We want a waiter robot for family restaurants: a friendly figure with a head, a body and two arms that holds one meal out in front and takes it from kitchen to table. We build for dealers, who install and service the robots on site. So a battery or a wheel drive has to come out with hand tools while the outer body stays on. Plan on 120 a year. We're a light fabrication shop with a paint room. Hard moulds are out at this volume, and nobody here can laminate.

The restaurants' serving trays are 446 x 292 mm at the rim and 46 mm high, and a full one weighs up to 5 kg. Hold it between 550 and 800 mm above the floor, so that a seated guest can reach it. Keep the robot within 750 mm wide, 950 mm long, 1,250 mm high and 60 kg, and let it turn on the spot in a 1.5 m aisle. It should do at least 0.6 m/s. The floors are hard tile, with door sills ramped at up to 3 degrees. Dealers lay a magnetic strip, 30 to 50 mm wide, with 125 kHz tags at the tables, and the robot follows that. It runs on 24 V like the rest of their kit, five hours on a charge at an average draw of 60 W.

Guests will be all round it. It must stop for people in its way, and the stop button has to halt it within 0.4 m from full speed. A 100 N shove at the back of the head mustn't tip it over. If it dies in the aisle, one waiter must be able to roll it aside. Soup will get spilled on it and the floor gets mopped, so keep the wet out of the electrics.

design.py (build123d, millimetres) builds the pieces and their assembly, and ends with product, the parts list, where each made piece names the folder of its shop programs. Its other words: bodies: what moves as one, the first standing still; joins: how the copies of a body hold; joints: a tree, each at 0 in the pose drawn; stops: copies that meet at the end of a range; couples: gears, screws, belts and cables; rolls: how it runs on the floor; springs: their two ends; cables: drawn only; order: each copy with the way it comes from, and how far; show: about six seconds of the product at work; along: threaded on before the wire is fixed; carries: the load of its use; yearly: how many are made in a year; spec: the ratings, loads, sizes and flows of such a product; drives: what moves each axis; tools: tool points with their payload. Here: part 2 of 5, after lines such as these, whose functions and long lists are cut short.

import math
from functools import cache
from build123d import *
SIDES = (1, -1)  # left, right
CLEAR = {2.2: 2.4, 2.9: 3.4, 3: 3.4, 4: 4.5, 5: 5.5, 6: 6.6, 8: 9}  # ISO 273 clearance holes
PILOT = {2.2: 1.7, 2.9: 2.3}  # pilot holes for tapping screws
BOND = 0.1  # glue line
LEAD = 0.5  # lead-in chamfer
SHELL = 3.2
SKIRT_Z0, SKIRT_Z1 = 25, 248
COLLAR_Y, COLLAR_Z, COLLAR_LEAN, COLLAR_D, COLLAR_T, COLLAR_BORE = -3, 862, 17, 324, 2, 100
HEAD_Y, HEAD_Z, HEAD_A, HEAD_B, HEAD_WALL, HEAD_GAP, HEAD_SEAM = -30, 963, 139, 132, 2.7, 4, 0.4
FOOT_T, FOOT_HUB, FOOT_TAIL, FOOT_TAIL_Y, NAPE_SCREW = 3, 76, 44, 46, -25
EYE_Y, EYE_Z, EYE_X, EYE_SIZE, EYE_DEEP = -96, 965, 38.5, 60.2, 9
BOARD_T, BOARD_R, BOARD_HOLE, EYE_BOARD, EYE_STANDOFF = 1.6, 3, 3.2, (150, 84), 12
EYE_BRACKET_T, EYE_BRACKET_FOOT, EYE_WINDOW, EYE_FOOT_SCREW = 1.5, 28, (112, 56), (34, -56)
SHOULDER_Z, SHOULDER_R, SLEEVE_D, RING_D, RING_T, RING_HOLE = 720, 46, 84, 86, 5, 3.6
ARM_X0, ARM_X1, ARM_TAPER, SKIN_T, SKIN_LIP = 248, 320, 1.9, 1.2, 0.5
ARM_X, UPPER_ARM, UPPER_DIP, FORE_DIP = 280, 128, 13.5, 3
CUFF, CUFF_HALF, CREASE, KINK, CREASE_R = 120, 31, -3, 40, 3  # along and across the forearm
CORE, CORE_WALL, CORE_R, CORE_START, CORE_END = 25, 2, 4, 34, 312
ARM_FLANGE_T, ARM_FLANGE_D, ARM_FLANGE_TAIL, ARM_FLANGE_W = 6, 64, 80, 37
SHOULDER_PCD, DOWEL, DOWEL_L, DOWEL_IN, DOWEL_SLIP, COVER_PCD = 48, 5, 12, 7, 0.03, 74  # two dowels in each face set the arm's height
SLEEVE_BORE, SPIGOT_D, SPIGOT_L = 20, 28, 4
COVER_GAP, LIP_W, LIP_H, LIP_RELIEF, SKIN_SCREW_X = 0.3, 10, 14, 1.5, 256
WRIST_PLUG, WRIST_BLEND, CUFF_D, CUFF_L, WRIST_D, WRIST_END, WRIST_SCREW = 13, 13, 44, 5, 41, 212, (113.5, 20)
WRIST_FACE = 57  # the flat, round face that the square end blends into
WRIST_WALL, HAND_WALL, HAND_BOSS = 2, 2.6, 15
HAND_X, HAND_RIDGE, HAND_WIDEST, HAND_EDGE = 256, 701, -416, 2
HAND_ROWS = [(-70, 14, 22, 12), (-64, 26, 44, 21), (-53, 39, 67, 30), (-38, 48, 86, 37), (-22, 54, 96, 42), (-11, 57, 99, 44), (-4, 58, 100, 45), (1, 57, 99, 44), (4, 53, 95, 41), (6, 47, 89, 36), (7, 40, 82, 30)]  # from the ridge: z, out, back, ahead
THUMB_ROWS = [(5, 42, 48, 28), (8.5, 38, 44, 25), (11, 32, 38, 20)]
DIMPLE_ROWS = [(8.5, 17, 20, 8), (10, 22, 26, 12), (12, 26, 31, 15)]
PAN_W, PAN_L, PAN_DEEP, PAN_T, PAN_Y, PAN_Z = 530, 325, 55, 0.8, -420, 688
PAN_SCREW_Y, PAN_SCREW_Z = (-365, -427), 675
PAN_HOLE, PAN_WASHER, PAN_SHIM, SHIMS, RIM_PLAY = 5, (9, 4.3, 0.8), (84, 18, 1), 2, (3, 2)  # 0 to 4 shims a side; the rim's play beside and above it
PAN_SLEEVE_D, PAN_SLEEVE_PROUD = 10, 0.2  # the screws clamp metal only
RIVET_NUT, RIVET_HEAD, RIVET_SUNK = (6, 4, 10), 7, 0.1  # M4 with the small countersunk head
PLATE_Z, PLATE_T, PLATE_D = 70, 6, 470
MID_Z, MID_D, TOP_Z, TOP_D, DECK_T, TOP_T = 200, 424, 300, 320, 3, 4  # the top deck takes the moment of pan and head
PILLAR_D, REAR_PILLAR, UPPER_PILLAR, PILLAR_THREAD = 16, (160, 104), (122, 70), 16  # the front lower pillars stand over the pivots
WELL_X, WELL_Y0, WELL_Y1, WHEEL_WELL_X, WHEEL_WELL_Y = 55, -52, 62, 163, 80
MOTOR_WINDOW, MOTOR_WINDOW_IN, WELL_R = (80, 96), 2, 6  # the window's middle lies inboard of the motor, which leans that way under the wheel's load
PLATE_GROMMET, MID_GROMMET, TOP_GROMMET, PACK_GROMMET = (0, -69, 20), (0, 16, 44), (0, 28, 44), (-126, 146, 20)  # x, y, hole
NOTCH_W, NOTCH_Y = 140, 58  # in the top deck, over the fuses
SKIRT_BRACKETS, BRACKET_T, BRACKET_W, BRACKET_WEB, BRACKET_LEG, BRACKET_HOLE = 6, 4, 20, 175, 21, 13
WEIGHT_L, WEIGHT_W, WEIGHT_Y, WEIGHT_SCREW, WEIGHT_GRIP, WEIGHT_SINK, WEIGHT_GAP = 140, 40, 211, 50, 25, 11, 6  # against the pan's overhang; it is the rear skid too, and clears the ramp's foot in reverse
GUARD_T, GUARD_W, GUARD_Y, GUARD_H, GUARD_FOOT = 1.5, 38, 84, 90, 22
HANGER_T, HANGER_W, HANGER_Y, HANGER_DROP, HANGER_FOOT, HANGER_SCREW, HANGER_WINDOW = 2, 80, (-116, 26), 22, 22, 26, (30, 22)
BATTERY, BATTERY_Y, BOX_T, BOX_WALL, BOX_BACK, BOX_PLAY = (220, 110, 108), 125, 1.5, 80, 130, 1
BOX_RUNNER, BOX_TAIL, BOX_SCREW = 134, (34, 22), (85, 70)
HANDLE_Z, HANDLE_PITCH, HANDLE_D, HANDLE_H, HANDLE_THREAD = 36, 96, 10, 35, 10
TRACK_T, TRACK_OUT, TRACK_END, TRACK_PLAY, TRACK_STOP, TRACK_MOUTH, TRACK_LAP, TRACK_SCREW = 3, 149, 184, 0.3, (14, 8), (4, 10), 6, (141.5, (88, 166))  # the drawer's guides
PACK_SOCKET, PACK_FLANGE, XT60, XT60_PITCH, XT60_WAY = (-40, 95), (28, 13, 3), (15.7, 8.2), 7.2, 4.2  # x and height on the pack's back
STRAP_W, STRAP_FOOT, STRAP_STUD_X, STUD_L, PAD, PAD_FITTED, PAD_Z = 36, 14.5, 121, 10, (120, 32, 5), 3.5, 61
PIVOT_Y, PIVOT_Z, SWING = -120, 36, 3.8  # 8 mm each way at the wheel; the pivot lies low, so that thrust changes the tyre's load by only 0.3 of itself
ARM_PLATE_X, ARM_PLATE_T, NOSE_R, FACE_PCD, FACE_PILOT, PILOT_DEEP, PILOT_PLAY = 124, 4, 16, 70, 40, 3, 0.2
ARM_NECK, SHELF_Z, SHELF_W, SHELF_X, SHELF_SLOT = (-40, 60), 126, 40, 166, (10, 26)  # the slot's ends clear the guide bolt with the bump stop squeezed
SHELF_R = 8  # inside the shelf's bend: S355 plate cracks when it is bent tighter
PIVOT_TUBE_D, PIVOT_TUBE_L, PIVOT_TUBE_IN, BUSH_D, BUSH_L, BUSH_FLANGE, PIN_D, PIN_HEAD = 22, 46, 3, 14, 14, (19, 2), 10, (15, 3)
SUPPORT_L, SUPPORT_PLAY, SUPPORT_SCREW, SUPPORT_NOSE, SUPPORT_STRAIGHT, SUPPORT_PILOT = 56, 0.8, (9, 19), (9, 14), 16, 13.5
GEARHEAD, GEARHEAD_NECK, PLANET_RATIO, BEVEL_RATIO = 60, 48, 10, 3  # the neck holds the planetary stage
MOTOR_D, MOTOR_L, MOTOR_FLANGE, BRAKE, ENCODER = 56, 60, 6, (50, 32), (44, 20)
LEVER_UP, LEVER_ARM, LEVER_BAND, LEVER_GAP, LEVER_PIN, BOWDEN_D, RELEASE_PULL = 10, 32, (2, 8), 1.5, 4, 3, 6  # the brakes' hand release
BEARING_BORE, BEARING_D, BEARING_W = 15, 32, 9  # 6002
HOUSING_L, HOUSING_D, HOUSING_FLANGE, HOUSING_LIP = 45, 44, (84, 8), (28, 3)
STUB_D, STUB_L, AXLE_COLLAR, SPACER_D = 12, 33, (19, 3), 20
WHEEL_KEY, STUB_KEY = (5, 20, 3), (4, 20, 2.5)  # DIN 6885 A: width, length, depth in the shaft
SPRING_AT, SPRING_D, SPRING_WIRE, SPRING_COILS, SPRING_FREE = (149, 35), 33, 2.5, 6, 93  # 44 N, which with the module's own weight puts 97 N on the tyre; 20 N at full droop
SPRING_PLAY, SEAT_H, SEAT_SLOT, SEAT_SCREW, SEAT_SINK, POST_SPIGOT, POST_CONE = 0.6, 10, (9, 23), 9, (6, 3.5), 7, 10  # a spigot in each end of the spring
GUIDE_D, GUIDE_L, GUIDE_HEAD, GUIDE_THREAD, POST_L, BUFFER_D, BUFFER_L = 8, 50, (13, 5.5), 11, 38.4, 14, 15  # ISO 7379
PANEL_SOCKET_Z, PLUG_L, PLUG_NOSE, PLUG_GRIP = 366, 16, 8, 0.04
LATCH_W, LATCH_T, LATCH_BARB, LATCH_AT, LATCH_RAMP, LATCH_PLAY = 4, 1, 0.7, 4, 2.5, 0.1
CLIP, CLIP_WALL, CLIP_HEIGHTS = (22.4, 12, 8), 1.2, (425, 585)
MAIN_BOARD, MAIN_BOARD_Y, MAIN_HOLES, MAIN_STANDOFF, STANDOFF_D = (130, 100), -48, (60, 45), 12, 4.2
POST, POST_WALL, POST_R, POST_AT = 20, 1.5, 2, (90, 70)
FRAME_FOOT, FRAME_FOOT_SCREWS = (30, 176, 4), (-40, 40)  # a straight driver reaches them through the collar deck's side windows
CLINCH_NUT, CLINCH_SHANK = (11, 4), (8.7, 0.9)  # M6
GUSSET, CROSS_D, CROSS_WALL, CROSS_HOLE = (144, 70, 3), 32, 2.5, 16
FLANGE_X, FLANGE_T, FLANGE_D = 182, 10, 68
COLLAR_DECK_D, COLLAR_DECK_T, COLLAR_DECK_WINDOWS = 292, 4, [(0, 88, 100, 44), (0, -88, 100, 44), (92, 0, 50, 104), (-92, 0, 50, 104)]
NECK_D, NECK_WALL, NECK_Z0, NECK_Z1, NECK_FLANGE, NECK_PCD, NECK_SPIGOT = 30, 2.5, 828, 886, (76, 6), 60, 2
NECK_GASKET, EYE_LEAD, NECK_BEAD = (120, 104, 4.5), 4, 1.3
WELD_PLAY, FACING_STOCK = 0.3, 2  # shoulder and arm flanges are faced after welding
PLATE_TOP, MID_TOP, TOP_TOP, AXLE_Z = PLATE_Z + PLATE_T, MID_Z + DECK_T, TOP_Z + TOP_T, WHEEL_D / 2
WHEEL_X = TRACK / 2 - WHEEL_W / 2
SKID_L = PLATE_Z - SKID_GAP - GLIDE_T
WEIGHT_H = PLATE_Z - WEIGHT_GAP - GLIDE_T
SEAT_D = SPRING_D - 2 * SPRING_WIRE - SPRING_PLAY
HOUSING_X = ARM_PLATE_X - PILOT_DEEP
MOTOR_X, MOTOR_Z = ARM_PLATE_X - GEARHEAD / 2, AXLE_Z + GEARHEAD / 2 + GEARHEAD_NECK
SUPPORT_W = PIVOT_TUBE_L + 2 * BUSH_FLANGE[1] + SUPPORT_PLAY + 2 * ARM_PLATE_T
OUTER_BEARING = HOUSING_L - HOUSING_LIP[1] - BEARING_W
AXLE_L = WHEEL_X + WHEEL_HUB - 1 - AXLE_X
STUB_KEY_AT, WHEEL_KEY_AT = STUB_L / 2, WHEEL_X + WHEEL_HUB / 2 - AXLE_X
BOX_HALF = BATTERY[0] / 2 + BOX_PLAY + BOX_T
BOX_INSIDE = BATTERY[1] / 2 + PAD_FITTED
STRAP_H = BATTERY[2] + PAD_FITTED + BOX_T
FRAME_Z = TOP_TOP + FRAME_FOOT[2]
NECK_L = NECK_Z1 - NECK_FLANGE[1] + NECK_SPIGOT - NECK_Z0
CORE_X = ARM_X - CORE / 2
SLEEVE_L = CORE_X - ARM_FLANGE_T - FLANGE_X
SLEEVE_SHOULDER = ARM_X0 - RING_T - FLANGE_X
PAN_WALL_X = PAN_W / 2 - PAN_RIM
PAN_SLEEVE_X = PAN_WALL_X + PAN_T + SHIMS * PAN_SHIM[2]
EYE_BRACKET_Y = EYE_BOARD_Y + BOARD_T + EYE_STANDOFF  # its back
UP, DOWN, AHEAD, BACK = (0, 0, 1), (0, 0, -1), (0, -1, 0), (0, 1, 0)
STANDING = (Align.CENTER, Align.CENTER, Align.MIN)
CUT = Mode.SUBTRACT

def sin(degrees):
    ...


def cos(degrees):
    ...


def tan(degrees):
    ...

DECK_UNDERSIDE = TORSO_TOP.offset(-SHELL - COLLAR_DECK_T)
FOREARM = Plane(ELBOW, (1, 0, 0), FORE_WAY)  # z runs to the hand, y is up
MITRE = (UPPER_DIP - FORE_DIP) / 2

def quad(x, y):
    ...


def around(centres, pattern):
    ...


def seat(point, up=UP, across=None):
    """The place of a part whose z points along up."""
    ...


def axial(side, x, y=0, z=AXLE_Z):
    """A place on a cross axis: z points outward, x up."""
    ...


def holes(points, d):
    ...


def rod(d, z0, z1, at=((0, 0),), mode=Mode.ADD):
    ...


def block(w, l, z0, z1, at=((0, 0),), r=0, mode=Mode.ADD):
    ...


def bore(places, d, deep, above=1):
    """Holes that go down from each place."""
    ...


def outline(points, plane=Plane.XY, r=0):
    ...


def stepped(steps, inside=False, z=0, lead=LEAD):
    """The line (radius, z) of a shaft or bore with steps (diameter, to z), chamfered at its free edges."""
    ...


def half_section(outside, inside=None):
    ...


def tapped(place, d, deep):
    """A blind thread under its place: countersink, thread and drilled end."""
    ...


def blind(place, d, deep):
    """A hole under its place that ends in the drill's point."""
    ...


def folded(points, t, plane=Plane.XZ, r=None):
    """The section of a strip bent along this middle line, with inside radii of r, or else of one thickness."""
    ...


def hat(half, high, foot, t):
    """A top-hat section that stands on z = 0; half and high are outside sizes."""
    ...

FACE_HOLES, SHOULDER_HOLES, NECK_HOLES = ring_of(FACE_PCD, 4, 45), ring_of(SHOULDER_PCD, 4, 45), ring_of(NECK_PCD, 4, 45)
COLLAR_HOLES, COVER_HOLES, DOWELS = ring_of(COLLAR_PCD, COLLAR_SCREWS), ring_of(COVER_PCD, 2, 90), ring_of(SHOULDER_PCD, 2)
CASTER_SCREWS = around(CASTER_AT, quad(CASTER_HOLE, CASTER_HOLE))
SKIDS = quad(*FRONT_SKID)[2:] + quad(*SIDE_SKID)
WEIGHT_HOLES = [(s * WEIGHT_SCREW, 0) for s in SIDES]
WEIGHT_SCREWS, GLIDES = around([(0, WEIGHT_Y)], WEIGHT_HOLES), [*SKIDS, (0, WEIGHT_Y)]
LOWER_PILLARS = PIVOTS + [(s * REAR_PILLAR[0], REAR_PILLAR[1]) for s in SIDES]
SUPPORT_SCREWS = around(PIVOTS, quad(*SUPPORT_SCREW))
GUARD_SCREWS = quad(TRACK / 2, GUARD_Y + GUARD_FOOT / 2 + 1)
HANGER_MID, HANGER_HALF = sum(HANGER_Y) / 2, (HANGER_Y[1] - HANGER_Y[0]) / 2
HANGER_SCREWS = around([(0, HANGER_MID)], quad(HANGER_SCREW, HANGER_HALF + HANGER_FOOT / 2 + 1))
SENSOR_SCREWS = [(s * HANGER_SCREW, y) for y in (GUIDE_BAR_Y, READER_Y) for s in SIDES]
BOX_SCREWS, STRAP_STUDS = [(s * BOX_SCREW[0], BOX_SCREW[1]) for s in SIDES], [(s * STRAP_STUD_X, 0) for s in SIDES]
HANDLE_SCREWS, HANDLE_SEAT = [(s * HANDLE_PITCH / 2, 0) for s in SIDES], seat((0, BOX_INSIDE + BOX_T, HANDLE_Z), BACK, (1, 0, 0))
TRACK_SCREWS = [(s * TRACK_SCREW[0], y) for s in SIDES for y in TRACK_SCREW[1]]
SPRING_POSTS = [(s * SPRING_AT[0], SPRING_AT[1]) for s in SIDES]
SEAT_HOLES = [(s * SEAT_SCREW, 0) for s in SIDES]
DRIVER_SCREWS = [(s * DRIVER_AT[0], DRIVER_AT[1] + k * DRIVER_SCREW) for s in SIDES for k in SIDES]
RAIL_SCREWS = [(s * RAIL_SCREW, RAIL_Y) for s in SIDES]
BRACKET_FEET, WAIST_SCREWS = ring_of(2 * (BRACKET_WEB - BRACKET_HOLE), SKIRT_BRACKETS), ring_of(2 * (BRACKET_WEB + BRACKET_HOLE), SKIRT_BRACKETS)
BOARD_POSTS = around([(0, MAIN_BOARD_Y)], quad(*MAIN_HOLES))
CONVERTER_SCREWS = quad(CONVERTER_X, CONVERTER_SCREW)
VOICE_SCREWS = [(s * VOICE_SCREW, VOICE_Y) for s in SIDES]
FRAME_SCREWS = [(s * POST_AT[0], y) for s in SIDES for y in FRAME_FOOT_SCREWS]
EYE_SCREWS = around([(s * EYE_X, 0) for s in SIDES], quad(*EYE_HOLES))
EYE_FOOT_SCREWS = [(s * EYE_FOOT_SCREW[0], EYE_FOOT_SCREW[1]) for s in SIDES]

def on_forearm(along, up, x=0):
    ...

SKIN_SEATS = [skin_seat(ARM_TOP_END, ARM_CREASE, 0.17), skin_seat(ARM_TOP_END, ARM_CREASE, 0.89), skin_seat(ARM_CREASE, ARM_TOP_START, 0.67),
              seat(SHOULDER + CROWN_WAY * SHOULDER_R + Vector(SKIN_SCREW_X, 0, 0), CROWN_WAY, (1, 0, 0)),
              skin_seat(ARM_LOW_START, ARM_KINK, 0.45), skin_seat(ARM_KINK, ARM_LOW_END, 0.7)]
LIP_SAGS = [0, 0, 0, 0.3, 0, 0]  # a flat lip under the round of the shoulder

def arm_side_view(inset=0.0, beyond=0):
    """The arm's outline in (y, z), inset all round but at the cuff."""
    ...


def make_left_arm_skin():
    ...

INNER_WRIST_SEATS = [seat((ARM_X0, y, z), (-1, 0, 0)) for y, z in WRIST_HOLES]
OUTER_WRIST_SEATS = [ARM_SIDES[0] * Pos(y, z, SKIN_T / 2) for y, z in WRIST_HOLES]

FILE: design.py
@cache
def make_left_arm_cover():
    root = 3 * SKIN_T + LIP_RELIEF  # how far a lip's notch reaches in
    with BuildPart() as lip:
        x = ARM_X0 - SKIN_SCREW_X
        extrude(folded([(x + SKIN_T / 2, -root), (x + SKIN_T / 2, -SKIN_T / 2), (x + LIP_H, -SKIN_T / 2)], SKIN_T), LIP_W / 2, both=True)
        bore([Location()], PILOT[2.9], 2 * SKIN_T)
    places = [place * Pos(0, 0, -SKIN_T - sag) for place, sag in zip(SKIN_SEATS, LIP_SAGS)]
    with BuildPart() as cover:
        extrude(Plane.YZ.offset(ARM_X0) * arm_side_view(SKIN_T + COVER_GAP), SKIN_T, dir=(1, 0, 0))
        with Locations(*places):
            Box(4 * LIP_H, LIP_W + 2 * LIP_RELIEF, 2 * root, mode=CUT)
            add(lip.part)
        with BuildSketch(Plane(axial(1, ARM_X0, z=SHOULDER_Z))):
            Circle(ARM_FLANGE_D / 2 + 0.2)
            with Locations(*COVER_HOLES):
                Circle(CLEAR[3] / 2)
        extrude(amount=SKIN_T, mode=CUT)
        bore(INNER_WRIST_SEATS, CLEAR[2.9], 2 * SKIN_T)
    return cover.part


def mirrored(part):
    with BuildPart() as other:
        add(part)
        mirror(about=Plane.YZ, mode=Mode.REPLACE)
    return other.part


@cache
def make_right_arm_skin():
    return mirrored(make_left_arm_skin())


@cache
def make_right_arm_cover():
    return mirrored(make_left_arm_cover())


CORE_SOCKET = CORE + 0.6
RIM_LOW, RIM_HIGH, RIM_X = PAN_Z - PAN_T, PAN_Z + RIM_PLAY[1], PAN_W / 2 + RIM_PLAY[0]  # the groove that the pan's rim slides in; it rests on the hand


@cache
def make_left_wrist():
    """Along the forearm, from the elbow."""
    wide, high = 2 * (ARM_X - ARM_X0 - SKIN_T), 2 * (CUFF_HALF - SKIN_T) - 0.4
    with BuildPart() as wrist:
        block(wide - 0.2, high, CUFF - WRIST_PLUG, CUFF, r=4)
        with BuildSketch(Plane.XY.offset(CUFF)):
            RectangleRounded(wide - 0.2, high, 4)
        with BuildSketch(Plane.XY.offset(CUFF + WRIST_BLEND)):
            RectangleRounded(WRIST_FACE, WRIST_FACE, WRIST_FACE / 2 - 1.5)
        loft(ruled=True)
        revolve(half_section(stepped([(CUFF_D, CUFF + WRIST_BLEND + CUFF_L), (WRIST_D, WRIST_END)], z=CUFF + 1, lead=1)), Axis.Z)
        block(CORE_SOCKET, CORE_SOCKET, CUFF - WRIST_PLUG, WRIST_END, r=CORE_R, mode=CUT)
        chamfer(wrist.faces().sort_by(Axis.Z)[0].inner_wires()[0].edges(), 1)
        rod(WRIST_D - 2 * WRIST_WALL, CUFF + WRIST_BLEND + CUFF_L, WRIST_END, mode=CUT)
        pocket = (high - CORE_SOCKET) / 2 - 2 * WRIST_WALL
        block(wide - 7 * WRIST_WALL, pocket, CUFF - WRIST_PLUG, CUFF, [(0, s * (CORE_SOCKET + pocket + 2 * WRIST_WALL) / 2) for s in SIDES], 2, CUT)
        bore([(FOREARM.location * Pos(ARM_X, 0, 0)).inverse() * place for place in INNER_WRIST_SEATS + OUTER_WRIST_SEATS], PILOT[2.9], WRIST_PLUG)
        with Locations((FOREARM.location * Pos(ARM_X, 0, 0)).inverse() * Pos(0, PAN_Y, RIM_LOW - RIM_PLAY[1])):
            Box(2 * RIM_X, PAN_L + 1, PAN_T + 2 * RIM_PLAY[1], align=STANDING, mode=CUT)
    return wrist.part


@cache
def make_right_wrist():
    return mirrored(make_left_wrist())


def egg(z, out, back, ahead):
    """A level section of the hand: a slim end to the wrist, a blunt one ahead."""
    points = []
    for turn in range(0, 360, 20):
        c, s = cos(turn), sin(turn)
        points.append(Vector(HAND_X + out * math.copysign(abs(c) ** 0.85, c), HAND_WIDEST + math.copysign(abs(s) ** 0.85, s) * (back if s > 0 else ahead), HAND_RIDGE + z))
    return Face(Wire([Edge.make_spline(points[9:] + points[:9], periodic=True, parameters=list(range(19)))]))


PAN_SEATS = [seat((PAN_WALL_X, y, PAN_SCREW_Z), (-1, 0, 0)) for y in PAN_SCREW_Y]


def pan_side(grown=0.0):
    """The room that the pan's wall, its shims and its rim take from the hand."""
    wall, low, high, rim = PAN_SLEEVE_X + PAN_SLEEVE_PROUD, RIM_LOW - grown, RIM_HIGH + grown, RIM_X + grown
    return outline([(wall, 0), (wall, low), (rim, low), (rim, high), (HAND_X + grown, high), (HAND_X + grown, 2 * PAN_Z), (0, 2 * PAN_Z), (0, 0)], Plane.XZ)


@cache
def make_left_hand():
    """A shell that is open toward the pan, with a socket for the arm's core."""
    socket_y, forearm, t = on_forearm(CORE_END, 0).Y, FOREARM.location * Pos(ARM_X, 0, 0), HAND_WALL
    with BuildPart() as room:
        top = HAND_ROWS[-1]
        loft([egg(z, out - t, back - 1.5 * t, ahead - t) for z, out, back, ahead in HAND_ROWS[1:-3]] + [egg(top[0] - t, *top[1:])], ruled=True)
        extrude(Pos(-0.5, 0, 0) * pan_side(t), -2 * PAN_Y, dir=AHEAD, mode=CUT)
        with BuildSketch(Plane(forearm)):
            RectangleRounded(CORE_SOCKET + 1.5 * t, CORE_SOCKET + 1.5 * t, CORE_R + 1)
        extrude(amount=CORE_END + 3 * t, mode=CUT)
        with Locations(forearm):
            Cylinder(WRIST_D / 2 + t, WRIST_END + t, align=STANDING, mode=CUT)
        bore(PAN_SEATS, HAND_BOSS, ARM_X - PAN_WALL_X)
    with BuildPart() as hand:
        for rows in (HAND_ROWS, THUMB_ROWS):
            loft([egg(*row) for row in rows])
        loft([egg(*row) for row in DIMPLE_ROWS], mode=CUT)
        extrude(pan_side(), -2 * PAN_Y, dir=AHEAD, mode=CUT)
        inner = hand.faces().filter_by(Plane.YZ).filter_by_position(Axis.X, HAND_X - LEAD, HAND_X + LEAD)
        fillet([edge for edge in inner.edges() if (edge @ 0.5).Z > RIM_HIGH + LEAD], HAND_EDGE)
        add(room.part, mode=CUT)
        with BuildSketch(Plane(forearm)):
            RectangleRounded(CORE_SOCKET, CORE_SOCKET, CORE_R)
        extrude(amount=CORE_END + 1, mode=CUT)
        with Locations(forearm):
            Cylinder(WRIST_D / 2 + 0.3, WRIST_END + 0.2, align=STANDING, mode=CUT)
        way = [(HAND_X - 9, socket_y + 2), (ARM_X + 10, socket_y + 2), (ARM_X + 10, socket_y - 6), (RIM_X - 1, socket_y - 22), (RIM_X - 1, socket_y - 50), (HAND_X - 9, socket_y - 50)]
        extrude(outline(way, Plane.XY.offset(PAN_SCREW_Z - 5)), RIM_LOW - PAN_SCREW_Z + 7, dir=UP, mode=CUT)  # way for the sensor leads
        bore(PAN_SEATS, PAN_SLEEVE_D + 2 * BOND, ARM_X - PAN_WALL_X)
    return hand.part


@cache
def make_right_hand():
    return mirrored(make_left_hand())


@cache
def make_pan_shim():
    """The fitter stacks as many as fill the gap between a hand's sleeves and the pan, so that the screws bend nothing"""
    with BuildPart() as shim:
        with BuildSketch():
            RectangleRounded(*PAN_SHIM[:2], 4)
            holes([(s * (PAN_SCREW_Y[0] - PAN_SCREW_Y[1]) / 2, 0) for s in SIDES], PAN_HOLE)
        extrude(amount=PAN_SHIM[2])
    return shim.part


# ---------------------------------------------------------------- decks

@cache
def make_bottom_plate():
    with BuildPart() as plate:
        with BuildSketch() as plan:
            Circle(PLATE_D / 2)
            for s in SIDES:
                well = [(WELL_X, WELL_Y0), (WHEEL_WELL_X, WELL_Y0), (WHEEL_WELL_X, -WHEEL_WELL_Y), (PLATE_D, -WHEEL_WELL_Y), (PLATE_D, WHEEL_WELL_Y), (WHEEL_WELL_X, WHEEL_WELL_Y), (WHEEL_WELL_X, WELL_Y1), (WELL_X, WELL_Y1)]
                Polygon(*[(s * x, y) for x, y in well[::s]], align=None, mode=CUT)
            fillet([v for v in plan.vertices() if abs(v.Y) > 1], WELL_R)
            holes([PLATE_GROMMET[:2]], PLATE_GROMMET[2])
            holes(LOWER_PILLARS + SKIDS, CLEAR[8])
            holes(TRACK_SCREWS, 4)
            holes(SUPPORT_SCREWS + WEIGHT_SCREWS, 6)
            holes(CASTER_SCREWS + GUARD_SCREWS + HANGER_SCREWS + around([(0, BATTERY_Y)], BOX_SCREWS), 5)
        extrude(amount=PLATE_T)
    return plate.part


@cache
def make_middle_deck():
    with BuildPart() as deck:
        with BuildSketch():
            Circle(MID_D / 2)
            with Locations(*[(s * (MOTOR_X - MOTOR_WINDOW_IN), 0) for s in SIDES]):
                RectangleRounded(*MOTOR_WINDOW, WELL_R, mode=CUT)
            for x, y, d in (MID_GROMMET, PACK_GROMMET):
                holes([(x, y)], d)
            holes(LOWER_PILLARS + quad(*UPPER_PILLAR), CLEAR[8])
            holes(SPRING_POSTS, CLEAR[6])
            holes(BRACKET_FEET, CLEAR[4])
            holes(DRIVER_SCREWS + RAIL_SCREWS, 3)
        extrude(amount=DECK_T)
    return deck.part


@cache
def make_top_deck():
    with BuildPart() as deck:
        with BuildSketch() as plan:
            Circle(TOP_D / 2)
            with Locations((0, NOTCH_Y + TOP_D / 2)):
                Rectangle(NOTCH_W, TOP_D, mode=CUT)
            fillet([v for v in plan.vertices() if v.Y > 1], WELL_R)
            holes([TOP_GROMMET[:2]], TOP_GROMMET[2])
            holes(quad(*UPPER_PILLAR), CLEAR[8])
            holes(BOARD_POSTS, STANDOFF_D)
            holes(FRAME_SCREWS, CLINCH_SHANK[0])
            holes(CONVERTER_SCREWS + VOICE_SCREWS, 3)
        extrude(amount=TOP_T)
    return deck.part


PILLARS = {"lower": (MID_Z - PLATE_TOP, 8, PILLAR_THREAD), "upper": (TOP_Z - MID_TOP, 8, PILLAR_THREAD), "skid": (SKID_L, 8, PILLAR_THREAD)}  # length, thread, its depth


def pillar(length, thread, deep):
    with BuildPart() as body:
        revolve(half_section(stepped([(PILLAR_D, length)])), Axis.Z)
        tapped(Pos(0, 0, length), thread, deep)
        tapped(Rot(180, 0, 0), thread, deep)
    return body.part


@cache
def make_lower_pillar():
    return pillar(*PILLARS["lower"])


@cache
def make_upper_pillar():
    return pillar(*PILLARS["upper"])


@cache
def make_skid_leg():
    return pillar(*PILLARS["skid"])


@cache
def make_counterweight():
    with BuildPart() as weight:
        block(WEIGHT_L, WEIGHT_W, 0, WEIGHT_H)
        rod(CLEAR[6], 0, WEIGHT_H, WEIGHT_HOLES, CUT)
        rod(WEIGHT_SINK, 0, WEIGHT_H - WEIGHT_GRIP, WEIGHT_HOLES, CUT)
        tapped(Rot(180, 0, 0), 8, PILLAR_THREAD)
    return weight.part


POST_THREAD = GUIDE_THREAD + 2
POST_LINE = [(SEAT_D / 2 - LEAD, 0), (SEAT_D / 2, LEAD), (SEAT_D / 2, POST_SPIGOT), (BUFFER_D / 2, POST_SPIGOT + POST_CONE), (BUFFER_D / 2, POST_L - LEAD), (BUFFER_D / 2 - LEAD, POST_L)]


@cache
def make_spring_post():
    """From the deck down. Its cone leads the spring onto the spigot that is its upper seat."""
    with BuildPart() as post:
        revolve(half_section(POST_LINE), Axis.Z)
        tapped(Pos(0, 0, POST_L), 6, POST_THREAD)
        tapped(Rot(180, 0, 0), 6, POST_THREAD)
    return post.part


@cache
def make_skirt_bracket():
    high = SKIRT_Z1 - SHELL - MID_TOP
    with BuildPart() as bracket:
        line = [(-BRACKET_LEG, BRACKET_T / 2), (0, BRACKET_T / 2), (0, high - BRACKET_T / 2), (BRACKET_LEG, high - BRACKET_T / 2)]
        extrude(folded(line, BRACKET_T), BRACKET_W / 2, both=True)
        rod(4, 0, high, [(s * BRACKET_HOLE, 0) for s in SIDES], CUT)
    return bracket.part


@cache
def make_splash_guard():
    with BuildPart() as guard:
        extrude(hat(GUARD_Y, GUARD_H, GUARD_FOOT, GUARD_T), GUARD_W / 2, both=True)
        rod(CLEAR[5], 0, GUARD_T, [(s * GUARD_SCREWS[0][1], 0) for s in SIDES], CUT)
    return guard.part


HANGER_PLACE = seat((0, HANGER_MID, PLATE_Z), DOWN, BACK)

@cache
def make_sensor_hanger():
    """Aluminium, so that it leaves the strip's field alone."""
    turned = lambda points: [(y - HANGER_MID, x) for x, y in points]
    with BuildPart() as hanger:
        extrude(hat(HANGER_HALF, HANGER_DROP, HANGER_FOOT, HANGER_T), HANGER_W / 2, both=True)
        rod(CLEAR[5], 0, HANGER_T, turned(HANGER_SCREWS), CUT)
        rod(CLEAR[4], 0, HANGER_DROP, turned(SENSOR_SCREWS), CUT)
        block(*HANGER_WINDOW, 0, HANGER_DROP, turned([PLATE_GROMMET[:2]]), 5, CUT)
    return hanger.part


@cache
def make_battery_box():
    """A drawer. Its runners slide in the guides up to their stops, and two thumb screws hold its tails; the back wall carries the handle."""
    y, t = BOX_INSIDE + BOX_T / 2, BOX_T
    with BuildPart() as box:
        for s, wide in ((-1, BATTERY[0] - 2 * t), (1, BOX_BACK)):
            extrude(folded([(0, t / 2), (s * y, t / 2), (s * y, BOX_WALL)], t, Plane.YZ), wide / 2, both=True)
        block(2 * BOX_RUNNER, BATTERY[1], 0, t, r=4)
        block(BOX_TAIL[0], 2 * BOX_TAIL[1], 0, t, [(x, BOX_SCREW[1] - BOX_TAIL[1] / 2) for x, _ in BOX_SCREWS], 5)
        rod(CLEAR[5], 0, t, BOX_SCREWS, CUT)
        rod(4, 0, t, STRAP_STUDS, CUT)
        bore([HANDLE_SEAT * Pos(x, 0, 0) for x, _ in HANDLE_SCREWS], CLEAR[4], t)
    return box.part


@cache
def make_battery_strap():
    """It stays on the drawer, and holds the pack down and sideways."""
    with BuildPart() as strap:
        extrude(hat(BOX_HALF, STRAP_H, STRAP_FOOT, BOX_T), STRAP_W / 2, both=True)
        rod(CLEAR[4], 0, BOX_T, STRAP_STUDS, CUT)
    return strap.part


def track_strip(corners):
    """The left one, about its middle plane; turned over, it serves on the right."""
    with BuildPart() as strip:
        extrude(outline(corners, r=1), TRACK_T / 2, both=True)
        rod(CLEAR[4], -TRACK_T, TRACK_T, TRACK_SCREWS[:2], CUT)
    return strip.part


@cache
def make_drawer_guide():
    """A flared mouth leads the runner in, and a toe stops it over the screw holes."""
    x, stop = BOX_RUNNER + TRACK_PLAY, BATTERY_Y - BATTERY[1] / 2
    toe, front = x - TRACK_STOP[0], stop - TRACK_STOP[1]
    return track_strip([(toe, front), (TRACK_OUT, front), (TRACK_OUT, TRACK_END), (x + TRACK_MOUTH[0], TRACK_END), (x, TRACK_END - TRACK_MOUTH[1]), (x, stop), (toe, stop)])


@cache
def make_drawer_lip():
    """It lies on the guide and keeps the drawer from tipping as it comes out."""
    x, front = BOX_RUNNER - TRACK_LAP, BATTERY_Y - BATTERY[1] / 2
    return track_strip([(x, front), (TRACK_OUT, front), (TRACK_OUT, TRACK_END), (x, TRACK_END)])


@cache
def make_battery_pad():
    """Drawn uncompressed: the strap and both walls each press one onto the pack."""
    with BuildPart() as pad:
        block(*PAD[:2], 0, PAD[2], r=5)
    return pad.part


# ---------------------------------------------------------------- drive modules

@cache
def make_left_motor_bracket():
    """The swing arm: it runs under the bottom plate from the pivot, and rises through the well to the gearhead and the spring."""
    root, t = SHELF_Z - SHELF_R - 2 * ARM_PLATE_T, ARM_PLATE_T
    face, back, middle = FACE_PCD / 2 + 2, SPRING_AT[1] + SHELF_W / 2, ARM_PLATE_X + t / 2
    with BuildPart() as bracket:
        with BuildSketch(Plane.YZ.offset(ARM_PLATE_X)) as side:
            under, over = [(ARM_NECK[0], PIVOT_Z - NOSE_R), (face, AXLE_Z - face), (back, AXLE_Z)], [(ARM_NECK[0], root), ARM_NECK]
            Polygon((PIVOT_Y, PIVOT_Z + NOSE_R), (PIVOT_Y, PIVOT_Z - NOSE_R), *under, (back, root), *over, align=None)
            fillet([side.vertices().sort_by_distance((*c, 0))[0] for c in under + over], 8)
            with Locations((PIVOT_Y, PIVOT_Z)):
                Circle(NOSE_R)
            holes([(PIVOT_Y, PIVOT_Z)], PIVOT_TUBE_D + WELD_PLAY)
            holes([(0, AXLE_Z)], FACE_PILOT + 0.3)
            holes(around([(0, AXLE_Z)], FACE_HOLES), CLEAR[5])
        extrude(amount=t)
        shelf = folded([(middle, root), (middle, SHELF_Z - t / 2), (SHELF_X, SHELF_Z - t / 2)], t, Plane.XZ.offset(-SPRING_AT[1]), SHELF_R)
        extrude(shelf, SHELF_W / 2, both=True)
        with BuildSketch(Plane.XY.offset(SHELF_Z)):
            with Locations(SPRING_AT):
                SlotOverall(SHELF_SLOT[1], SHELF_SLOT[0], rotation=90)
        extrude(amount=-t, mode=CUT)
        rod(3, SHELF_Z - t, SHELF_Z, around([SPRING_AT], SEAT_HOLES), CUT)
    return bracket.part


@cache
def make_right_motor_bracket():
    return mirrored(make_left_motor_bracket())


@cache
def make_pivot_support():
    """About the pivot's axis, which is its x. It hangs under the bottom plate, centred on the head of a pillar screw."""
    x, top, t = SUPPORT_W / 2 - ARM_PLATE_T / 2, PLATE_Z - PIVOT_Z, ARM_PLATE_T
    half = [(SUPPORT_NOSE[0], -SUPPORT_NOSE[1]), (SUPPORT_L / 2, top - SUPPORT_STRAIGHT), (SUPPORT_L / 2, top + 2 * t)]
    with BuildPart() as support:
        extrude(folded([(-x, -top), (-x, top - t / 2), (x, top - t / 2), (x, -top)], t), SUPPORT_L, both=True)
        extrude(outline(half + [(-y, z) for y, z in half[::-1]], Plane.YZ, 6), SUPPORT_W, both=True, mode=Mode.INTERSECT)
        bore([seat((SUPPORT_W / 2, 0, 0), (1, 0, 0))], PIN_D, SUPPORT_W + 1)
        rod(CLEAR[6], top - t, top, quad(*SUPPORT_SCREW), CUT)
        rod(SUPPORT_PILOT, top - t, top, mode=CUT)
    return support.part


RUN = 0.04  # taken off a shaft that turns or slips in a reamed hole
SEAT_PLAY = 0.02  # bearing seat H7: the inner rings turn under the load and are pressed on, the outer rings slide in by hand
PIN_THREAD = 12
TURNED = {  # outside and bore as steps (diameter, to z)
    "pivot tube": ([(PIVOT_TUBE_D, PIVOT_TUBE_L)], [(BUSH_D, PIVOT_TUBE_L)]),
    "pivot pin": ([(PIN_HEAD[0], PIN_HEAD[1]), (PIN_D - RUN, PIN_HEAD[1] + SUPPORT_W)], None),
    "bearing spacer": ([(SPACER_D, OUTER_BEARING - BEARING_W)], [(BEARING_BORE + 0.2, OUTER_BEARING - BEARING_W)]),
    "wheel spacer": ([(SPACER_D, WHEEL_X - HOUSING_X - OUTER_BEARING - BEARING_W)], [(BEARING_BORE + 0.2, WHEEL_X - HOUSING_X - OUTER_BEARING - BEARING_W)]),
    "axle": ([(STUB_D - RUN, STUB_L), (AXLE_COLLAR[0], STUB_L + AXLE_COLLAR[1]), (BEARING_BORE + 0.01, STUB_L + AXLE_COLLAR[1] + OUTER_BEARING + BEARING_W - 0.5), (BEARING_BORE - RUN, AXLE_L)], None),
    "bearing housing": ([(FACE_PILOT - 0.06, PILOT_DEEP + ARM_PLATE_T), (HOUSING_FLANGE[0], PILOT_DEEP + ARM_PLATE_T + HOUSING_FLANGE[1]), (HOUSING_D, HOUSING_L)], [(BEARING_D + SEAT_PLAY, HOUSING_L - HOUSING_LIP[1]), (HOUSING_LIP[0], HOUSING_L)]),
    "shoulder sleeve": ([(SLEEVE_D, SLEEVE_SHOULDER), (ARM_FLANGE_D, SLEEVE_L), (SPIGOT_D, SLEEVE_L + SPIGOT_L)], [(CROSS_D + 0.3, SPIGOT_L + 1), (SLEEVE_BORE, SLEEVE_L + SPIGOT_L)]),
    "pan sleeve": ([(PAN_SLEEVE_D, CORE_X - PAN_SLEEVE_X)], [(PAN_HOLE, CORE_X - PAN_SLEEVE_X)]),
}


def turned(name):
    outside, inside = TURNED[name]
    return half_section(stepped(outside), inside and stepped(inside, True))


@cache
def make_pivot_tube():
    with BuildPart() as tube:
        revolve(turned("pivot tube"), Axis.Z)
    return tube.part


@cache
def make_pivot_pin():
    with BuildPart() as pin:
        revolve(turned("pivot pin"), Axis.Z)
        tapped(Pos(0, 0, PIN_HEAD[1] + SUPPORT_W), 5, PIN_THREAD)
    return pin.part


@cache
def make_bearing_spacer():
    with BuildPart() as spacer:
        revolve(turned("bearing spacer"), Axis.Z)
    return spacer.part


@cache
def make_wheel_spacer():
    with BuildPart() as spacer:
        revolve(turned("wheel spacer"), Axis.Z)
    return spacer.part


AXLE_KEYS, AXLE_THREAD = [(STUB_KEY, STUB_D, STUB_KEY_AT), (WHEEL_KEY, BEARING_BORE, WHEEL_KEY_AT)], 16
KEY_SEATS = [seat((d / 2 - key[2], 0, z), (1, 0, 0), UP) for key, d, z in AXLE_KEYS]


@cache
def make_axle():
    with BuildPart() as axle:
        revolve(turned("axle"), Axis.Z)
        tapped(Pos(0, 0, AXLE_L), 6, AXLE_THREAD)
        for (key, d, _), place in zip(AXLE_KEYS, KEY_SEATS):
            with BuildSketch(Plane(place)):
                SlotOverall(key[1], key[0])
            extrude(amount=d, mode=CUT)
    return axle.part


@cache
def make_bearing_housing():
    with BuildPart() as housing:
        revolve(turned("bearing housing"), Axis.Z)
        rod(CLEAR[5], 0, HOUSING_L, FACE_HOLES, CUT)
    return housing.part


@cache
def make_spring_seat():
    """Screwed on the swing arm's shelf, inside the spring's foot. The guide bolt runs in its slot, which is open to the rear, and the bump stop meets its top."""
    with BuildPart() as spigot:
        rod(SEAT_D, 0, SEAT_H)
        chamfer(spigot.edges().sort_by(Axis.Z)[-1], 2 * LEAD)
        with BuildSketch():
            SlotOverall(SEAT_SLOT[1], SEAT_SLOT[0], rotation=90)
            Rectangle(SEAT_SLOT[0], SEAT_D, align=(Align.CENTER, Align.MIN))
        extrude(amount=SEAT_H, mode=CUT)
        rod(CLEAR[3], 0, SEAT_H, SEAT_HOLES, CUT)
        rod(SEAT_SINK[0], SEAT_H - SEAT_SINK[1], SEAT_H, SEAT_HOLES, CUT)
    return spigot.part


@cache
def make_spring():
    with BuildPart() as spring:
        rod(SPRING_D, 0, MID_Z - SHELF_Z)
        rod(SPRING_D - 2 * SPRING_WIRE, 0, MID_Z - SHELF_Z, mode=CUT)
    return spring.part


# ---------------------------------------------------------------- upper frame and arm cores

def post_length(y):
    return DECK_UNDERSIDE.origin.Z + (y - DECK_UNDERSIDE.origin.Y) * tan(COLLAR_LEAN) - FRAME_Z


def square_tube(size, wall, r, z0, z1, start=0.0, end=0.0):
    """Along z; each end is cut through the axis, rising toward +y by its angle."""
    with BuildPart() as tube:
        block(size, size, z0 - size, z1 + size, r=r)
        block(size - 2 * wall, size - 2 * wall, z0 - size, z1 + size, r=r - wall, mode=CUT)
        split(bisect_by=Plane((0, 0, z0), z_dir=(0, -sin(start), cos(start))))
        split(bisect_by=Plane((0, 0, z1), z_dir=(0, -sin(end), cos(end))), keep=Keep.BOTTOM)
    return tube.part


@cache
def make_front_post():
    return square_tube(POST, POST_WALL, POST_R, 0, post_length(-POST_AT[1]), end=COLLAR_LEAN)


@cache
def make_rear_post():
    return square_tube(POST, POST_WALL, POST_R, 0, post_length(POST_AT[1]), end=COLLAR_LEAN)


POST_VENT = 8  # lets the air out of a post that is welded shut


@cache
def make_frame_foot():
    with BuildPart() as foot:
        with BuildSketch():
            RectangleRounded(*FRAME_FOOT[:2], 5)
            holes([(0, y) for y in FRAME_FOOT_SCREWS], CLEAR[6])
            holes([(0, s * POST_AT[1]) for s in SIDES], POST_VENT)
        extrude(amount=FRAME_FOOT[2])
    return foot.part


@cache
def make_shoulder_gusset():
    with BuildPart() as gusset:
        with BuildSketch():
            RectangleRounded(GUSSET[1], GUSSET[0], 4)
            holes([(0, 0)], CROSS_D + WELD_PLAY)
        extrude(amount=GUSSET[2])
    return gusset.part


CROSS_HALF = FLANGE_X + SPIGOT_L


@cache
def make_cross_tube():
    """Its ends stand out of the flanges and centre the sleeves; the arm leads leave by the hole in its middle."""
    with BuildPart() as tube:
        rod(CROSS_D, -CROSS_HALF, CROSS_HALF)
        rod(CROSS_D - 2 * CROSS_WALL, -CROSS_HALF, CROSS_HALF, mode=CUT)
        bore([seat((-CROSS_D / 2, 0, 0), (-1, 0, 0))], CROSS_HOLE, CROSS_D / 2)
    return tube.part


@cache
def make_shoulder_flange():
    with BuildPart() as flange:
        with BuildSketch():
            Circle(FLANGE_D / 2)
            holes([(0, 0)], CROSS_D + WELD_PLAY)
            holes(SHOULDER_HOLES, 6)
            holes(DOWELS, DOWEL + DOWEL_SLIP)
        extrude(amount=FLANGE_T)
    return flange.part


NECK_ON_DECK = DECK_UNDERSIDE.offset(COLLAR_DECK_T / 2).to_local_coords(Vector(0, 0, FRAME_Z + post_length(0) + COLLAR_DECK_T / 2 / cos(COLLAR_LEAN))).Y


@cache
def make_collar_deck():
    with BuildPart() as deck:
        with BuildSketch():
            Circle(COLLAR_DECK_D / 2)
            for x, y, w, l in COLLAR_DECK_WINDOWS:
                with Locations((x, y)):
                    RectangleRounded(w, l, 12, mode=CUT)
            with Locations((0, NECK_ON_DECK)):
                SlotOverall(NECK_D / cos(COLLAR_LEAN) + COLLAR_DECK_T * tan(COLLAR_LEAN) + WELD_PLAY, NECK_D + WELD_PLAY, rotation=90, mode=CUT)
            holes(COLLAR_HOLES, 4)
        extrude(amount=COLLAR_DECK_T)
    return deck.part


@cache
def make_neck_gasket():
    """Closed-cell foam round the collar's bore, drawn uncompressed. The deck is whole inside it, so that a spill runs on over the collar and down the outside."""
    with BuildPart() as gasket:
        rod(NECK_GASKET[0], 0, NECK_GASKET[2])
        rod(NECK_GASKET[1], 0, NECK_GASKET[2], mode=CUT)
    return gasket.part


@cache
def make_neck_post():
    with BuildPart() as post:
        rod(NECK_D, 0, NECK_L)
        rod(NECK_D - 2 * NECK_WALL, 0, NECK_L, mode=CUT)
    return post.part


@cache
def make_neck_flange():
    with BuildPart() as flange:
        with BuildSketch():
            Circle(NECK_FLANGE[0] / 2)
            holes([(0, 0)], NECK_D + WELD_PLAY)
            holes(NECK_HOLES, 5)
        extrude(amount=NECK_FLANGE[1])
    return flange.part


COVER_THREAD, DOWEL_HOLE, DOWEL_GRIP, SLEEVE_RELIEF = 8, DOWEL_IN + 1, 0.02, 8


@cache
def make_shoulder_sleeve():
    with BuildPart() as sleeve:
        revolve(turned("shoulder sleeve"), Axis.Z)
        rod(CLEAR[6], 0, SLEEVE_L, SHOULDER_HOLES, CUT)
        for x, y in SHOULDER_HOLES:
            blind(seat((x, y, 0), DOWN), SLEEVE_RELIEF, SLEEVE_L / 2)
        for x, y in DOWELS:
            for z, way in ((0, DOWN), (SLEEVE_L, UP)):
                blind(seat((x, y, z), way), DOWEL - DOWEL_GRIP, DOWEL_HOLE)
        for x, y in COVER_HOLES:
            tapped(Pos(x, y, SLEEVE_SHOULDER), 3, COVER_THREAD)
    return sleeve.part


@cache
def make_pan_sleeve():
    """Bonded in the hand; it stands between the pan's shims and the arm's core."""
    with BuildPart() as sleeve:
        revolve(turned("pan sleeve"), Axis.Z)
    return sleeve.part


@cache
def make_shoulder_ring():
    with BuildPart() as ring:
        with BuildSketch():
            Circle(RING_D / 2)
            holes([(0, 0)], ARM_FLANGE_D + 0.4)
            holes(COVER_HOLES, RING_HOLE)
        extrude(amount=RING_T)
    return ring.part


@cache
def make_arm_flange():
    """x is up, y ahead."""
    with BuildPart() as flange:
        with BuildSketch():
            Circle(ARM_FLANGE_D / 2)
            with Locations(Rot(0, 0, UPPER_DIP) * Pos(0, ARM_FLANGE_TAIL / 2)):
                RectangleRounded(ARM_FLANGE_W, ARM_FLANGE_TAIL, 5)
            holes([(0, 0)], SPIGOT_D + 0.3)
            holes(SHOULDER_HOLES, CLEAR[6])
            holes(DOWELS, DOWEL + DOWEL_SLIP)
        extrude(amount=ARM_FLANGE_T / 2, both=True)
    return flange.part


@cache
def make_upper_arm_core():
    """From the shoulder along z, y up."""
    return square_tube(CORE, CORE_WALL, CORE_R, CORE_START, UPPER_ARM, end=-MITRE)


CORE_NUTS = [tuple(FOREARM.to_local_coords(Vector(0, y, PAN_SCREW_Z)))[1:] for y in PAN_SCREW_Y]  # y, z of the pan's rivet nuts; drilled through both walls, so that it suits either arm
CORE_NUT_SEATS, RIVET_SINK = [seat((s * CORE / 2, y, z), (s, 0, 0)) for s in SIDES for y, z in CORE_NUTS], RIVET_HEAD + 2 * RIVET_SUNK


@cache
def make_forearm_core():
    with BuildPart() as core:
        add(square_tube(CORE, CORE_WALL, CORE_R, 0, CORE_END, start=MITRE))
        with Locations(*CORE_NUT_SEATS):
            CounterSinkHole(RIVET_NUT[0] / 2, RIVET_SINK / 2, CORE / 2, 90)
    return core.part


# ---------------------------------------------------------------- boards

EYE_BRACKET_Z = NECK_Z1 + FOOT_T


@cache
def make_eye_bracket():
    """It stands on the head's foot and holds the eye board upright behind the visor."""
    t, top = EYE_BRACKET_T, EYE_Z + EYE_BOARD[1] / 2 + 3
    y = EYE_BRACKET_Y - t / 2
    with BuildPart() as bracket:
        extrude(folded([(y + EYE_BRACKET_FOOT, EYE_BRACKET_Z + t / 2), (y, EYE_BRACKET_Z + t / 2), (y, top)], t, Plane.YZ), EYE_BOARD[0] / 2 + 2, both=True)
        with BuildSketch(Plane.XZ):
            with Locations((0, EYE_Z)):
                RectangleRounded(*EYE_WINDOW, 6)
                with Locations(*EYE_SCREWS):
                    Circle(STANDOFF_D / 2)
        extrude(amount=HEAD_A, mode=CUT)
        rod(CLEAR[3], EYE_BRACKET_Z, EYE_BRACKET_Z + t, EYE_FOOT_SCREWS, CUT)
    return bracket.part


def board(size, screws):
    with BuildPart() as bare:
        with BuildSketch():
            RectangleRounded(*size, BOARD_R)
            holes(screws, BOARD_HOLE)
        extrude(amount=BOARD_T)
    return bare.part


@cache
def make_main_board():
    return board(MAIN_BOARD, quad(*MAIN_HOLES))


@cache
def make_eye_board():
    return board(EYE_BOARD, EYE_SCREWS)


# ---------------------------------------------------------------- standard parts

HEADS = {"ISO4762": {3: (5.5, 3, 2.5), 4: (7, 4, 3), 5: (8.5, 5, 4), 6: (10, 6, 5), 8: (13, 8, 6)},
         "ISO7380": {3: (5.7, 1.65, 2), 4: (7.6, 2.2, 2.5), 5: (9.5, 2.75, 3), 6: (10.5, 3.3, 4)},
         "TAPPING": {2.2: (4.2, 1.8, 1.3), 2.9: (5.5, 2.4, 1.8)}}  # head diameter, height, key


@cache
def make_screw(name):
    standard, size = name.split()
    d, length = map(float, size.lstrip("M").split("x"))
    across, high, key = HEADS[standard][d]
    tip = [(0, -length), (0.1 * d, -length), (d / 2, 0.8 * d - length)] if standard == "TAPPING" else [(0, -length), (0.38 * d, -length), (d / 2, 0.12 * d - length)]
    crown = [(across / 2, 0.9 * high), (0.45 * across, high)] if standard == "ISO4762" else [(across / 2, 0.2 * high), (0.41 * across, 0.62 * high), (0.27 * across, high)]
    with BuildPart() as screw:
        revolve(outline([*tip, (d / 2, 0), (across / 2, 0), *crown, (0, high)], Plane.XZ), Axis.Z)
        with BuildSketch(Plane.XY.offset(high)):
            RegularPolygon(key / 2, 6, major_radius=False)
        extrude(amount=-0.55 * high, mode=CUT)
    return screw.part


@cache
def make_ring(outside, inside, high, z=0):
    """A washer, standoff or plain sleeve."""
    with BuildPart() as ring:
        rod(outside, z, z + high)
        rod(inside, z, z + high, mode=CUT)
    return ring.part


@cache
def make_nut(d, flats, high):
    with BuildPart() as nut:
        with BuildSketch():
            RegularPolygon(flats / 2, 6, major_radius=False)
            holes([(0, 0)], d)
        extrude(amount=high)
    return nut.part


@cache
def make_lock_nut(d, flats, high, collar):
    with BuildPart() as nut:
        add(make_nut(d, flats, high))
        add(make_ring(flats - 0.6, d, collar, high))
    return nut.part


@cache
def make_rivet_nut():
    """Its head's face lies at z = 0."""
    d, bore_d, length = RIVET_NUT
    with BuildPart() as nut:
        revolve(half_section([(RIVET_HEAD / 2, 0), (d / 2, (RIVET_HEAD - d) / 2), (d / 2, length)], [(bore_d / 2, 0), (bore_d / 2, length)]), Axis.Z)
    return nut.part


@cache
def make_stud():
    with BuildPart() as stud:
        rod(4, 0, STUD_L)
        chamfer(stud.edges().sort_by(Axis.Z)[-1], LEAD)
    return stud.part


@cache
def make_handle():
    x, top = HANDLE_PITCH / 2, HANDLE_H - HANDLE_D / 2
    with BuildPart() as handle:
        with BuildLine(Plane.XZ):
            FilletPolyline((-x, 0), (-x, top), (x, top), (x, 0), radius=HANDLE_D + 2)
        with BuildSketch():
            with Locations((-x, 0)):
                Circle(HANDLE_D / 2)
        sweep()
        rod(4, 0, HANDLE_THREAD, HANDLE_SCREWS, CUT)
    return handle.part


def keyed_nose(w, h, plane=Plane.XY):
    """The section of a plug's nose; two cut corners let it in one way only."""
    x, y, key = w / 2, h / 2, h / 4
    return outline([(-x, -y), (x - key, -y), (x, key - y), (x, y - key), (x - key, y), (-x, y)], plane)


def nose_of(size):
    return size[0] - 3, size[1] - 3


@cache
def make_socket(size):
    """Its mouth lies at z = 0; a flat side is stuck on."""
    with BuildPart() as socket:
        block(*size[:2], -size[2], 0, r=1)
        extrude(keyed_nose(*nose_of(size)), PLUG_NOSE + 1, dir=DOWN, mode=CUT)
        x = -size[0] / 2
        extrude(outline([(x, LATCH_RAMP - LATCH_AT), (x - LATCH_BARB, -LATCH_AT), (x, -LATCH_AT)], Plane.XZ), LATCH_W / 2, both=True)  # the latch's catch
    return socket.part


@cache
def make_plug(w, h):
    """It holds by its grip in the socket."""
    with BuildPart() as body:
        extrude(keyed_nose(w + PLUG_GRIP, h + PLUG_GRIP), PLUG_NOSE, dir=DOWN)
        chamfer(body.faces().sort_by(Axis.Z)[0].edges(), LEAD)
        block(w + 2, h + 2, 0, PLUG_L, r=1)
    return body.part


@cache
def make_latching_plug(size):
    """For the socket of this size: a sprung arm rides over its catch and hooks behind it."""
    hook = -size[0] / 2 - LATCH_PLAY
    inner, outer, z, root = hook - LATCH_BARB, hook - LATCH_BARB - LATCH_T, -LATCH_AT - LATCH_PLAY, PLUG_L - LATCH_W
    with BuildPart() as body:
        add(make_plug(*nose_of(size)))
        arm = [(0, PLUG_L), (outer, PLUG_L), (outer, z - LATCH_RAMP), (inner, z - LATCH_RAMP), (hook, z), (inner, z), (inner, root), (0, root)]
        extrude(outline(arm, Plane.XZ), LATCH_W / 2, both=True)
    return body.part


@cache
def make_battery_plug():
    with BuildPart() as body:
        add(make_plug(*XT60))
        rod(XT60_WAY, -PLUG_NOSE, PLUG_L, [(s * XT60_PITCH / 2, 0) for s in SIDES], CUT)
    return body.part


@cache
def make_dowel():
    with BuildPart() as dowel:
        revolve(half_section(stepped([(DOWEL, DOWEL_L)])), Axis.Z)
    return dowel.part


@cache
def make_key(key):
    with BuildPart() as body:
        with BuildSketch():
            SlotOverall(key[1], key[0])
        extrude(amount=key[0])
    return body.part


@cache
def make_inner_ring():
    with BuildPart() as ring:
        revolve(half_section(stepped([(20.4, BEARING_W)], lead=0.1), stepped([(BEARING_BORE, BEARING_W)], True, lead=0.3)), Axis.Z)
    return ring.part


@cache
def make_outer_ring():
    with BuildPart() as ring:
        revolve(half_section(stepped([(BEARING_D, BEARING_W)], lead=0.3), [(13.3, 0), (13.3, 0.3), (10.5, 0.3), (10.5, BEARING_W - 0.3), (13.3, BEARING_W - 0.3), (13.3, BEARING_W)]), Axis.Z)
    return ring.part


@cache
def make_bush():
    with BuildPart() as bush:
        revolve(half_section(stepped([BUSH_FLANGE, (BUSH_D + 0.04, BUSH_L)], lead=0.3), stepped([(PIN_D + 0.03, BUSH_L)], True, lead=0.3)), Axis.Z)
    return bush.part


@cache
def make_guide_bolt():
    with BuildPart() as bolt:
        revolve(half_section(stepped([(GUIDE_HEAD[0], 0), (GUIDE_D - 0.02, GUIDE_L), (6, GUIDE_L + GUIDE_THREAD)], z=-GUIDE_HEAD[1], lead=0.2)), Axis.Z)
        with BuildSketch(Plane.XY.offset(-GUIDE_HEAD[1])):
            RegularPolygon(2, 6, major_radius=False)
        extrude(amount=3.3, mode=CUT)
    return bolt.part


THUMB_COLLAR, THUMB_HEAD, THUMB_L = (10, 7.5), (20, 11.5), 8  # DIN 464, M5


@cache
def make_thumb_screw():
    with BuildPart() as screw:
        revolve(half_section(stepped([(5, 0), THUMB_COLLAR, THUMB_HEAD], z=-THUMB_L, lead=0.4)), Axis.Z)
    return screw.part


@cache
def make_grommet(hole, panel):
    r, lip = hole / 2, min(2, hole / 20)
    with BuildPart() as grommet:
        revolve(outline([(r - 2, -lip), (r + lip, -lip), (r + lip, 0), (r, 0), (r, panel), (r + lip, panel), (r + lip, panel + lip), (r - 2, panel + lip)], Plane.XZ), Axis.Z)
    return grommet.part


@cache
def make_clinch_nut():
    with BuildPart() as nut:
        rod(CLINCH_NUT[0], 0, CLINCH_NUT[1])
        rod(CLINCH_SHANK[0], -CLINCH_SHANK[1], 0)
        rod(6, -CLINCH_SHANK[1], CLINCH_NUT[1], mode=CUT)
    return nut.part


@cache
def make_neck_bush():
    """It shuts a mouth of the neck post, which lies under z = 0, round the eyes' lead; its sealing bead is drawn uncompressed."""
    bore_d = NECK_D - 2 * NECK_WALL
    with BuildPart() as bush:
        revolve(half_section(stepped([(bore_d, -8), (bore_d + 2 * NECK_BEAD, -3), (bore_d, 0), (NECK_D - 1, 1.5)], z=-10, lead=0.4), stepped([(EYE_LEAD, 1.5)], True, z=-10)), Axis.Z)
    return bush.part


@cache
def make_cable_clip():
    """A stick-on base with its tie; the leads run along its y."""
    with BuildPart() as clip:
        block(*CLIP[:2], 0, CLIP[2])
        fillet(clip.edges().filter_by(Axis.Y).group_by(Axis.Z)[-1], 3)
        block(CLIP[0] - 2 * CLIP_WALL, CLIP[1], CLIP_WALL, CLIP[2] - CLIP_WALL, mode=CUT)
    return clip.part


# ---------------------------------------------------------------- bought running gear
# The gearhead's case and output stand about the axle: z outward from the gearhead's face, x up. Its input and carrier and the motor stand about the motor's shaft: z up from the neck's top.

OUTPUT_D, INPUT_D, MOTOR_SHAFT, SHAFT_IN, ROTOR = 25, 16, 8, 16, (30, 32)
INPUT_SEAT = seat((MOTOR_Z - AXLE_Z, 0, -GEARHEAD / 2), (1, 0, 0), UP)
FACE_THREAD, NECK_THREAD, NECK_FLANGE_T, INPUT_COLLAR = 10, 8, 12, (22, -6, -3)
RING_GEAR, PLANET_FROM, PLANET_TO, CARRIER_T, MESH_GAP = 44, -30, -20, 6, 0.2  # both stages are drawn at their pitch faces, without teeth
SUN_D, BEVEL_FROM, BEVEL_TO = RING_GEAR / (PLANET_RATIO - 1), 14, 24
BRAKE_TOP, BRAKE_DISC = MOTOR_L + BRAKE[1], (34, 4, 8)  # across, from and to above the motor
OUTLET_X, OUTLETS = -32, {"motor": (0, 36), "brake": (-15, MOTOR_L + 10), "encoder": (15, BRAKE_TOP + 4)}  # y and z of each lead's outlet

LEVER_Z, LEVER_TAB = MOTOR_L + LEVER_UP, 8
LEVER_PIVOT = seat((0, 0, LEVER_Z), BACK)


@cache
def make_gearhead():
    with BuildPart() as case:
        block(GEARHEAD, GEARHEAD, -GEARHEAD, 0, r=3)
        with BuildSketch(Plane(INPUT_SEAT)):
            Circle(GEARHEAD / 2 - 1)
        extrude(amount=-GEARHEAD_NECK - 4)
        with BuildSketch(Plane(INPUT_SEAT)):
            RectangleRounded(GEARHEAD, GEARHEAD, 4)
        extrude(amount=-NECK_FLANGE_T)
        rod(FACE_PILOT, -PILOT_DEEP - PILOT_PLAY, 0, mode=CUT)
        rod(OUTPUT_D + 0.2, -GEARHEAD, 0, mode=CUT)
        rod(5, -FACE_THREAD, 0, FACE_HOLES, CUT)
        rod(2 * BEVEL_TO + 5, 15 - GEARHEAD, -20, mode=CUT)
        bore([INPUT_SEAT], INPUT_D + 0.2, MOTOR_Z - AXLE_Z)
        bore([INPUT_SEAT * Pos(0, 0, INPUT_COLLAR[2])], INPUT_COLLAR[0] + 0.2, INPUT_COLLAR[2] - INPUT_COLLAR[1] + 0.05, 0.05)
        bore([INPUT_SEAT * Pos(0, 0, PLANET_TO)], RING_GEAR, PLANET_TO - PLANET_FROM + CARRIER_T + 0.05, 0.05)
        bore([INPUT_SEAT * Pos(x, y, 0) for x, y in FACE_HOLES], 4, NECK_THREAD)
    return case.part


def keyed_bore(d, key, z0, z1):
    rod(d, z0, z1, mode=CUT)
    top = d / 2 - key[2] + key[0] + 0.3
    block(top, key[0] + 0.03, z0, z1, [(top / 2, 0)], mode=CUT)


@cache
def make_gearhead_output():
    top = -PILOT_DEEP - AXLE_COLLAR[1] - 0.5
    with BuildPart() as shaft:
        rod(OUTPUT_D, -GEARHEAD, top)
        cone = [(r, -GEARHEAD / 2 - r / BEVEL_RATIO - MESH_GAP) for r in (BEVEL_TO, OUTPUT_D / 2)]
        revolve(half_section([(BEVEL_TO, 15.05 - GEARHEAD), *cone]), Axis.Z)
        keyed_bore(STUB_D, STUB_KEY, -GEARHEAD, top)
    return shaft.part


def flatted(d, z0, z1, mode=Mode.ADD):
    with BuildSketch(Plane.XY.offset(z0)) as section:
        Circle(d / 2)
        split(bisect_by=Plane.YZ.offset(d / 2 - 0.5), keep=Keep.BOTTOM)
    extrude(section.sketch, z1 - z0, dir=UP, mode=mode)


@cache
def make_gearhead_input():
    """The hub on the motor's shaft, with the sun."""
    with BuildPart() as shaft:
        rod(SUN_D, PLANET_FROM + 0.5, PLANET_TO + 0.5)
        rod(INPUT_D, PLANET_TO + 0.5, -0.5)
        rod(*INPUT_COLLAR)
        flatted(MOTOR_SHAFT, -SHAFT_IN - 1, 0, CUT)
    return shaft.part
